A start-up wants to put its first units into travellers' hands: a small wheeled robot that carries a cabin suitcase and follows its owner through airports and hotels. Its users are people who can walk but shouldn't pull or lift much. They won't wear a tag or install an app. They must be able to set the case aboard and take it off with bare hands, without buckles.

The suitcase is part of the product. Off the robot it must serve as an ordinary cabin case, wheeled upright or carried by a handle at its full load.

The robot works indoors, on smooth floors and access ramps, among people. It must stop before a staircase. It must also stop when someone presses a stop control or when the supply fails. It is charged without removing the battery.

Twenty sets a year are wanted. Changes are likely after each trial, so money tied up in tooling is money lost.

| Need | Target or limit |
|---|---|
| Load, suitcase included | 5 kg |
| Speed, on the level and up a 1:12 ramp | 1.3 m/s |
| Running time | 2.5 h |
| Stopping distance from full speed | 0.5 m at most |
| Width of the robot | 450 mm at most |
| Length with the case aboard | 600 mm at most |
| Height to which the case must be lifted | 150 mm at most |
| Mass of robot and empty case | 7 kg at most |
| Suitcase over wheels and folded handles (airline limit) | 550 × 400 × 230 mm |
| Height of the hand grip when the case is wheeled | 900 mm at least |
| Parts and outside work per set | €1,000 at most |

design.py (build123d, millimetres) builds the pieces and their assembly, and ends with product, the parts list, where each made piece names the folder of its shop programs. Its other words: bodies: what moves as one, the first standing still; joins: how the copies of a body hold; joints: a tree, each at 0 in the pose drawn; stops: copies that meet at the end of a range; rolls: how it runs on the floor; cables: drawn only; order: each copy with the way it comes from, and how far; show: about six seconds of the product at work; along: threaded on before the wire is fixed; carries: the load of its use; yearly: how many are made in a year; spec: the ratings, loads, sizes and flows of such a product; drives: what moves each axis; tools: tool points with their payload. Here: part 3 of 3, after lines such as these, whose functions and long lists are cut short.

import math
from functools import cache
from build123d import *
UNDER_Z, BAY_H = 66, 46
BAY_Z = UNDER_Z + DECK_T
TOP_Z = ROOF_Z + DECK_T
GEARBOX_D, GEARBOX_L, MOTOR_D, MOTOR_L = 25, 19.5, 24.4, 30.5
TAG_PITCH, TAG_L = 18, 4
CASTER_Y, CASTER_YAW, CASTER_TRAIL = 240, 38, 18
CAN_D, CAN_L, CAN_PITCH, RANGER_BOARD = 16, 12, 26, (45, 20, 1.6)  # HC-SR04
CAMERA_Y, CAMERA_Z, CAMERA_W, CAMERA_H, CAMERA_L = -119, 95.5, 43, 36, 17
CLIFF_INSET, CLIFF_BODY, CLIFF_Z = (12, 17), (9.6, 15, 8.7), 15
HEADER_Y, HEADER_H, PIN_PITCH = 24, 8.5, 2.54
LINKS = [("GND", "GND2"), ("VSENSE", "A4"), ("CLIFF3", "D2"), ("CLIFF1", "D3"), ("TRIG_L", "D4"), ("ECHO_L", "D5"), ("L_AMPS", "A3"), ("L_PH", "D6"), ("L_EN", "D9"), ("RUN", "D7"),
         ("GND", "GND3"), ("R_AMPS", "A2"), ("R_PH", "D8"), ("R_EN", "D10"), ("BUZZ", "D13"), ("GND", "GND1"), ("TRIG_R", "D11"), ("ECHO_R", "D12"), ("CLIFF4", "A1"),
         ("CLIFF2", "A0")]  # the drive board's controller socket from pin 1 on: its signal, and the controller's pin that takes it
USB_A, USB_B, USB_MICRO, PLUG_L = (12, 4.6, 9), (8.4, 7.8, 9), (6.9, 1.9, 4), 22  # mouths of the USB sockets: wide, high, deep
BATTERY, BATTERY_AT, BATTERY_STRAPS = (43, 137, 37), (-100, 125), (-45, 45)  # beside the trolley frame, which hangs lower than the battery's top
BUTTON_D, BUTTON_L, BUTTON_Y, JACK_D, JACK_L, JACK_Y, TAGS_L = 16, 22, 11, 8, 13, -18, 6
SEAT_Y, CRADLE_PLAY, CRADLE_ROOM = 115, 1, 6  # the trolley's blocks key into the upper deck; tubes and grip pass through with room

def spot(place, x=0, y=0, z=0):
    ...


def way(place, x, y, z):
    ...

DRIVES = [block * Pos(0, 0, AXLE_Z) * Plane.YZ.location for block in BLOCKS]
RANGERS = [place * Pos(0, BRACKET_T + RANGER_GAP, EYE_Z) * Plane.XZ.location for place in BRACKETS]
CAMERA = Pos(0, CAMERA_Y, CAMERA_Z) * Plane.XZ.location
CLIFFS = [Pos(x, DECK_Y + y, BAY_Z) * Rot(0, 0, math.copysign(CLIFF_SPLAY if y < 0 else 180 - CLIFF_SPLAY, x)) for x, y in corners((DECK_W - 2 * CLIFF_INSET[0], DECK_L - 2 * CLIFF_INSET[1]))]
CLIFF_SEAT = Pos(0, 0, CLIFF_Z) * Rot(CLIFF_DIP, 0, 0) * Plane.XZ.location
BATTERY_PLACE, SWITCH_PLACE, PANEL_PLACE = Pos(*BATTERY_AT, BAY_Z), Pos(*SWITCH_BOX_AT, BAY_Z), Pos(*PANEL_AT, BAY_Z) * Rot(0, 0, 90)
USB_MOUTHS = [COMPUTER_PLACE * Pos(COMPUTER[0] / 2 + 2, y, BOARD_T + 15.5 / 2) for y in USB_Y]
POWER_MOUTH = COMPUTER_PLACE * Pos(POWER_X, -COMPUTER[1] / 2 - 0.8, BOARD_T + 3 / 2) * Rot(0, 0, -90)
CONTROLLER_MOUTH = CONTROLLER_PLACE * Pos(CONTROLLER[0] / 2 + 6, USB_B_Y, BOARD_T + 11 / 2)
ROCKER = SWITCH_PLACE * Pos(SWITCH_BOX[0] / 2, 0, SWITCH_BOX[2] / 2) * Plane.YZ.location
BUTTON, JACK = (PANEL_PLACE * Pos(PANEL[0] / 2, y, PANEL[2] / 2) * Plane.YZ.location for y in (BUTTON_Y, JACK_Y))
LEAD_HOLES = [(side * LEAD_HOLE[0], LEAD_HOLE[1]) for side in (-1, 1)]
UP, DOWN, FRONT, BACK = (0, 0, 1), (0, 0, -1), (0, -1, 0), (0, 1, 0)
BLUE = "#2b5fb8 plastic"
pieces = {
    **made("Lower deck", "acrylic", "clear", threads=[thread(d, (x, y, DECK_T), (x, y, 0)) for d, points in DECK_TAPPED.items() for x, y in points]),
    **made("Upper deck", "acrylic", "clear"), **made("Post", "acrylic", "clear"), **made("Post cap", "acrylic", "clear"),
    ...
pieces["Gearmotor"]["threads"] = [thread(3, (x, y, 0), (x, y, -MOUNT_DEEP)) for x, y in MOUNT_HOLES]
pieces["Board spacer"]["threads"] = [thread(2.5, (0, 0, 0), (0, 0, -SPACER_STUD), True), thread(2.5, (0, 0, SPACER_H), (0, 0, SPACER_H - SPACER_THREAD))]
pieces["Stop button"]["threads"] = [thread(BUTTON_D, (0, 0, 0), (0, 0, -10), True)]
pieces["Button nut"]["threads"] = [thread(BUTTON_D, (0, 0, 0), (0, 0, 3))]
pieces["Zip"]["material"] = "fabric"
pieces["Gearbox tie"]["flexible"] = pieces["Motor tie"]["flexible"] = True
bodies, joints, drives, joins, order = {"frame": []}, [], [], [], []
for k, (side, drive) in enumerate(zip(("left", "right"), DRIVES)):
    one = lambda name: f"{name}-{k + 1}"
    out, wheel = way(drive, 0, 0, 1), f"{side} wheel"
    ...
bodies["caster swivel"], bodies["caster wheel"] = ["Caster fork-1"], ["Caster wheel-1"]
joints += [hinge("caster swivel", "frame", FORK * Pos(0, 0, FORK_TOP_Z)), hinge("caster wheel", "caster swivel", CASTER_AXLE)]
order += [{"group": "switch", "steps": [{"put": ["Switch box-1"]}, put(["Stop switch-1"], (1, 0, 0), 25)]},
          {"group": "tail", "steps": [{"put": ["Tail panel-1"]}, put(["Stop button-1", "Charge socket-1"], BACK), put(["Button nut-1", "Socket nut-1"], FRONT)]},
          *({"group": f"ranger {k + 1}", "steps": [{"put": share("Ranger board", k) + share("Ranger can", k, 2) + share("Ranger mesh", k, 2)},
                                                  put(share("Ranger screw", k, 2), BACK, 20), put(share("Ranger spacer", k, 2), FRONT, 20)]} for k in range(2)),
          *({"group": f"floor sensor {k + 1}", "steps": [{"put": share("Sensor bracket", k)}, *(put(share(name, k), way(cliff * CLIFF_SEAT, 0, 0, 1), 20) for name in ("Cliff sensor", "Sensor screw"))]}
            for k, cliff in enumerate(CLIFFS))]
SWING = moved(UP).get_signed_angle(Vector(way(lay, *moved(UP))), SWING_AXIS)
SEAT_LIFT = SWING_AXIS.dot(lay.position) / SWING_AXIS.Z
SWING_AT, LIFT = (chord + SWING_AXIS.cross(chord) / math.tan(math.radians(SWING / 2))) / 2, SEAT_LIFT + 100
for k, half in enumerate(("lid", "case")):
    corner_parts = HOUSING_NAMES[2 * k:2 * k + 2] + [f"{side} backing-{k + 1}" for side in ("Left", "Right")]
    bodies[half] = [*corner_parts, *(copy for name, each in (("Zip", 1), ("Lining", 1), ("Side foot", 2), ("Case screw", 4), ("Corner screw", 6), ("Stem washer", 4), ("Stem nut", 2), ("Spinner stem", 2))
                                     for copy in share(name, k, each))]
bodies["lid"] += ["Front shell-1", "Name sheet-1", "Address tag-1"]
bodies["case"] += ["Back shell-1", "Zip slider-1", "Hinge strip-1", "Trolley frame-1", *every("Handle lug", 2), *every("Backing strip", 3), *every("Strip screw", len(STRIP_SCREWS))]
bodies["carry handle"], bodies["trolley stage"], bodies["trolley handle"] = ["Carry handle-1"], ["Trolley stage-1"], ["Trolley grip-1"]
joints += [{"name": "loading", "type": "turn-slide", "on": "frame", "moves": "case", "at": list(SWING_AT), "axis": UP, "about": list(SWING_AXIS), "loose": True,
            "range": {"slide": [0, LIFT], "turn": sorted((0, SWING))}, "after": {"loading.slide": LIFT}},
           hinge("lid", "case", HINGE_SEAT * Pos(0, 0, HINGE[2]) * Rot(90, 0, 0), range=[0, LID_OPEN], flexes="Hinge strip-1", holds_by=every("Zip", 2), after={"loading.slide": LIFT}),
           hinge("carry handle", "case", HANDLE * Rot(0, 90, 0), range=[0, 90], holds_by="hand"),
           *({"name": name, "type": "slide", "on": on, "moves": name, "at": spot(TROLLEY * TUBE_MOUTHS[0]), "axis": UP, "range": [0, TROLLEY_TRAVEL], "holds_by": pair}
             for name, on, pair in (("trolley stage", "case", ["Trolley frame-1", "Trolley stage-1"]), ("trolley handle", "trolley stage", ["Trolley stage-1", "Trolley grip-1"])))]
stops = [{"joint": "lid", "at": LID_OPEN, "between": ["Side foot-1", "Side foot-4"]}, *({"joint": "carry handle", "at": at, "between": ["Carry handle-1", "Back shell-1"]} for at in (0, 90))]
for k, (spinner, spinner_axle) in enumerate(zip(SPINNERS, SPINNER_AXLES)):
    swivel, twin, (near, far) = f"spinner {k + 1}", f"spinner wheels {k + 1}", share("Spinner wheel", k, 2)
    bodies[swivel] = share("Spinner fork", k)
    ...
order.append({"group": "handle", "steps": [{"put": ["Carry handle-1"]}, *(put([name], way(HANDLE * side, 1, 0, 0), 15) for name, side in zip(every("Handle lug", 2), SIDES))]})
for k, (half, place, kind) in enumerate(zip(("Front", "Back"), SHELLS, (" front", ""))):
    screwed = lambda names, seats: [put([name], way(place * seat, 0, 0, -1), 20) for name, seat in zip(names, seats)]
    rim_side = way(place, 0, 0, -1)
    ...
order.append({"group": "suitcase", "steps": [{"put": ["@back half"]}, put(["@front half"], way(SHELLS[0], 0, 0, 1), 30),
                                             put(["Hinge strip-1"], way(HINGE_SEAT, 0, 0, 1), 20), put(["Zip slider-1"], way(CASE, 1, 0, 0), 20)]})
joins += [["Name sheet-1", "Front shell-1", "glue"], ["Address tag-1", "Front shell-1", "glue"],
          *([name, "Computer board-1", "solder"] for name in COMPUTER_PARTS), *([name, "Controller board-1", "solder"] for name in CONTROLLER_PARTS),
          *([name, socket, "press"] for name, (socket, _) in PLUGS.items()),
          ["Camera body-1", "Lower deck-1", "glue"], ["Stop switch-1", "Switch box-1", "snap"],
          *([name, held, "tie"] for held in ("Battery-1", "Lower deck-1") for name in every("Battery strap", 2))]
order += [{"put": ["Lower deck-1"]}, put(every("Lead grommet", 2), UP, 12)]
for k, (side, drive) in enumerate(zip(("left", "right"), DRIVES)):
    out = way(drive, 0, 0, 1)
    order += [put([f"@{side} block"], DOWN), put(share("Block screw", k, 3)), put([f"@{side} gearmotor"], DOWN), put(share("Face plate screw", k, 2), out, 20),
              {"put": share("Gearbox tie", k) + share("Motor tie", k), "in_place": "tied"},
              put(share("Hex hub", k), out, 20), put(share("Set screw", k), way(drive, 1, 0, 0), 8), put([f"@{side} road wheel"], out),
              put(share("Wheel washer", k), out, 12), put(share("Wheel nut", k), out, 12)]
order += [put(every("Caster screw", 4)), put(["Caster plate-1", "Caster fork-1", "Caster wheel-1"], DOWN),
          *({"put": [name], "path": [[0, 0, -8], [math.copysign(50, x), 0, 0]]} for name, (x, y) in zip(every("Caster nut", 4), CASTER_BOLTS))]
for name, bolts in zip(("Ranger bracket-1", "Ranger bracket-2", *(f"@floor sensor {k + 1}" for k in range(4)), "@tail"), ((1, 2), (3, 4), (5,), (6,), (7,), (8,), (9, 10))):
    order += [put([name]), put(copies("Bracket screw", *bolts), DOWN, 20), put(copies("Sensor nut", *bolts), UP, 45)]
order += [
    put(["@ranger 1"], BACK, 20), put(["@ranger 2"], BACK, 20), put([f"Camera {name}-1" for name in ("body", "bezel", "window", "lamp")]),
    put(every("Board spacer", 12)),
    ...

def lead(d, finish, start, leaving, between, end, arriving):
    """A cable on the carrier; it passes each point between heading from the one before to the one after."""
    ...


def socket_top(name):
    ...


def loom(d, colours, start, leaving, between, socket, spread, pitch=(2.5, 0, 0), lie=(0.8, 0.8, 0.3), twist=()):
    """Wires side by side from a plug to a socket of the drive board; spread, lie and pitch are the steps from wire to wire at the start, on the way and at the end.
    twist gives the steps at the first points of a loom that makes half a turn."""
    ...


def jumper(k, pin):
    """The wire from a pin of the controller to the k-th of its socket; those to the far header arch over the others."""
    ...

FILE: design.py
RED_BLACK, VH_PITCH, XH_PITCH, FLAT = ("red", "black"), (0, 4, 0), (0, 2.5, 0), (1.2, 0, 0)
RANGER_TWIST, REAR_TWIST = [(0, 0, 2)], [(-2, 0, 0), (-1.5, 0, 0), (0, 1, -1.5)]
THROUGH_DECK = (UNDER_Z - 8, UNDER_Z - 3, BAY_Z + 3, BAY_Z + 8)
RIBBON = ("black", "red", "orange", "yellow", "green", "blue", "#5b3f8c", "dark grey", "white", "#6b4226")
HANK = [spot(Pos(139, 74, 98) * Rot(13, 12, 0), -24 * math.cos(t), -42 * math.sin(t), (t - 5) * 1.5) for t in (k * math.pi / 6 for k in range(1, 19))]  # the spare length of the USB lead
RANGER_WAYS = [[(-92, -86, 99), (-66, -62, 96), (-46, -40, 96), (-44, -10, 98), (-46, 25, 100), (-38, 52, 100), (-31, 64, 96)],
               [(92, -86, 99), (70, -62, 96), (46, -40, 96), (38, -10, 98), (38, 25, 100), (41, 52, 100), (42, 64, 96)]]
CLIFF_WAYS = [[(-159, -121, 100), (-154, -109, 98), (-146, -96, 84), (-130, -86, 76), (-80, -72, 75), (-56, -45, 78), (-54, -14, 88), (-55, 20, 95), (-52, 50, 96), (-47, 64, 95)],
              [(159, -121, 100), (154, -109, 98), (147, -100, 87), (132, -95, 77), (96, -78, 75), (80, -40, 75), (76, 10, 75), (75, 40, 84), (68, 58, 96), (60, 66, 95)],
              [(-159, 301, 100), (-154, 289, 98), (-146, 276, 84), (-128, 266, 76), (-90, 248, 75), (-52, 200, 75), (-48, 130, 75), (-44, 102, 86), (-39, 86, 96)],
              [(159, 301, 100), (154, 289, 98), (146, 276, 84), (128, 266, 76), (106, 248, 75), (104, 200, 75), (104, 140, 75), (92, 100, 76), (74, 90, 88), (56, 83, 96)]]

# Supply and signals
#   14.8 V, 8 A peak: battery, XT30 plug, 10 A fuse, rocker switch, drive board; 18 AWG. The rocker turns everything off
#   The rocker's lead has a three-way VH plug with the middle way empty, so it can't change places with a motor's two-way one
#   Charging: a 16.8 V 2 A charger in the tail's socket, 22 AWG, a blocking diode and the fuse; the battery stays in place
#   5 V, 1.5 A: a 2 A converter on the drive board, for rangers, floor sensors, buzzer and the computer's micro USB lead; on through USB to webcam and controller
#   The computer's lead, 24 AWG, has the only PH plug, so it can't change places with the charger's or the stop button's XH plug
#   Motors, held to 3.7 A: a DRV8874 bridge, a 2 A resettable fuse, a relay and a VH plug each, 20 AWG pair through the lower deck; no encoder
#   Each bridge reports its current; the controller drops the relays after 2 s of stall, and 0.3 s after it loses its commands or the owner
#   The stop button, 26 AWG, breaks the relays' coils itself, whatever the controller does; sensors and computer stay on
#   A dropped relay parts its motor from the bridge and shorts it through 3.9 ohm: so too with the rocker off, the fuse blown or the battery flat
#   That stops it from 1.3 m/s in about 0.3 m, and lets it creep under 0.05 m/s on a 1:12 ramp
#   Rangers (four wires) and floor sensors (three): keyed sockets of the drive board, then 20 wires to the controller: three grounds and 17 signals
#   The HC-SR04s stand pins up: seen on their cans, they have from the left ground (black), echo (blue), trigger (white) and 5 V (red)
#   Every floor sensor, seen on its lenses, has from the left 5 V (red), ground (black) and output (grey)
#   Battery voltage and motor currents go to its analogue inputs, the bridges' enables to its PWM pins D9 and D10; D0 and D1 stay free for USB
#   All wires pass under the trolley frame of the riding case, which reaches 20 below the deck's top
cables = [
    *loom(2.2, ("black", "red"), spot(BATTERY_PLACE, 0, -BATTERY[1] / 2, 16), FRONT, [(-98, 34, 87), (-88, -10, 87), (-66, -43, 90), (-52, -26, 96), (-41, -8, 99), (-38, 0, 96)], "battery", (0, 0, 5), (5, 0, 0), lie=(0.4, -0.4, 1)),
    *loom(2.2, ("red", "red"), spot(ROCKER, 0, 0, -17), (-1, 0, 0), [(105, -62, 85), (80, -42, 90), (62, -14, 98), (54, 1, 97)], "switch", (0, 7, 0), 2 * Vector(VH_PITCH), lie=(1.6, 2.4, 0.3)),
    *loom(1.8, RED_BLACK, spot(DRIVES[0], 0, 0, -GEARBOX_L - MOTOR_L - TAG_L), (1, 0, 0),
          [(-108, 10, 39), (-115, 27, 49), *((*LEAD_HOLES[0], z) for z in THROUGH_DECK), (-117, 30, 96), (-105, 30, 104), (-80, 31, 103), (-50, 31, 102), (-28, 31, 99)], "left motor", (0, TAG_PITCH, 0), VH_PITCH, lie=(0, 1.1, 0)),
    *loom(1.8, RED_BLACK, spot(DRIVES[1], 0, 0, -GEARBOX_L - MOTOR_L - TAG_L), (-1, 0, 0),
          [(108, 10, 39), (115, 27, 49), *((*LEAD_HOLES[1], z) for z in THROUGH_DECK), (108, 28, 95), (80, 30, 101), (50, 31, 102), (32, 31, 99)], "right motor", (0, TAG_PITCH, 0), VH_PITCH, lie=(0, 1.1, 0)),
    *loom(1.2, ("red", "white"), spot(BUTTON, 0, 0, -BUTTON_L - TAGS_L), FRONT, [(-6, 272, 88), (-30, 242, 80), (-36, 200, 75), (-34, 130, 75), (-28, 102, 86), (-23, 86, 96)], "stop", (6, 0, 0), lie=FLAT),
    *loom(1.5, RED_BLACK, spot(JACK, 0, 0, -JACK_L), FRONT, [(31, 280, 89), (48, 258, 80), (72, 230, 75), (78, 170, 74), (80, 100, 74), (82, 56, 78), (76, 34, 92), (65, 26, 96)], "charger", (3, 0, 0), XH_PITCH, lie=FLAT),
    *(wire for side, ranger, route in zip(("left", "right"), RANGERS, RANGER_WAYS)
      for wire in loom(1.2, ("red", "white", "blue", "black"), spot(ranger, 0, 8, -RANGER_BOARD[2] - 12), BACK, route, f"{side} ranger", (-PIN_PITCH, 0, 0), lie=FLAT, twist=RANGER_TWIST)),
    *(wire for k, (cliff, route) in enumerate(zip(CLIFFS, CLIFF_WAYS))
      for wire in loom(1, ("red", "black", "dark grey"), spot(cliff * CLIFF_SEAT, 0, CLIFF_BODY[1] / 2 + 2, CLIFF_BODY[2] / 2), way(cliff * CLIFF_SEAT, 0, 1, 0), route, f"cliff {k + 1}", way(cliff, 2.5, 0, 0),
                       twist=() if k < 2 else REAR_TWIST)),
    *(jumper(k, pin) for k, (_, pin) in enumerate(LINKS)),
    lead(4.5, BLUE, spot(CONTROLLER_MOUTH, PLUG_L), (1, 0, 0), [(110, 108, 86), (115, 90, 91), *HANK, (154, 112, 101), (136, 150, 96), (112, 183, 89)], spot(USB_MOUTHS[0], PLUG_L), (-1, 0, 0)),
    lead(3.5, "black rubber", spot(CAMERA, 0, 0, -CAMERA_L), BACK,
         [(10, -82, 92), (44, -66, 82), (80, -36, 80), (90, 30, 75), (100, 105, 74.5), (132, 160, 74.5), (158, 200, 77), (160, 232, 86), (144, 236, 95), (132, 218, 95), (112, 208, 89)],
         spot(USB_MOUTHS[1], PLUG_L), (-1, 0, 0)),
    lead(3, "black rubber", socket_top("computer"), UP, [(58, 58, 98), (44, 76, 102), (38, 92, 90), (20, 93, 79), (-2, 96, 78), (-12, 116, 79)], spot(POWER_MOUTH, PLUG_L - 8), BACK)]

product = {
    "name": "Follow-me suitcase carrier",
    "yearly": 20,
    "pieces": pieces, "bodies": bodies, "joins": joins, "joints": joints, "stops": stops, "drives": drives, "cables": cables, "order": order,
    "rolls": {"along": [0, -1, 0], "wheels": [["left wheel", "Tyre-1"], ["right wheel", "Tyre-2"], ["caster wheel", "Caster wheel-1"]]},
    "tools": [{"on": "Upper deck-1", "at": [0, SEAT_Y, TOP_Z], "payload_kg": 5}],
    "carries": [{"on": ["Upper deck-1"], "newtons": 50}],
    "spec": {"grams": 6000,
             "volts": 14.8, "run_hours": 2.5,
             "loads": [{"on": "Carry handle-1", "newtons": 50, "way": UP}, {"joint": "left wheel", "newton_metres": drives[0]["peak"]}]},  # the right drive is the same
    "show": [{"move": {"carry handle": 85}, "seconds": 0.3},
             {"move": {"loading.slide": LIFT}, "seconds": 0.7},
             {"move": {"loading.turn": SWING}, "seconds": 1},
             {"move": {"loading.slide": SEAT_LIFT + 0.2, "carry handle": 0}, "seconds": 0.5},
             {"move": {"roll": 150, "caster swivel": -CASTER_YAW}, "seconds": 0.7},
             {"move": {"roll": 2000}, "seconds": 2.8}],
}
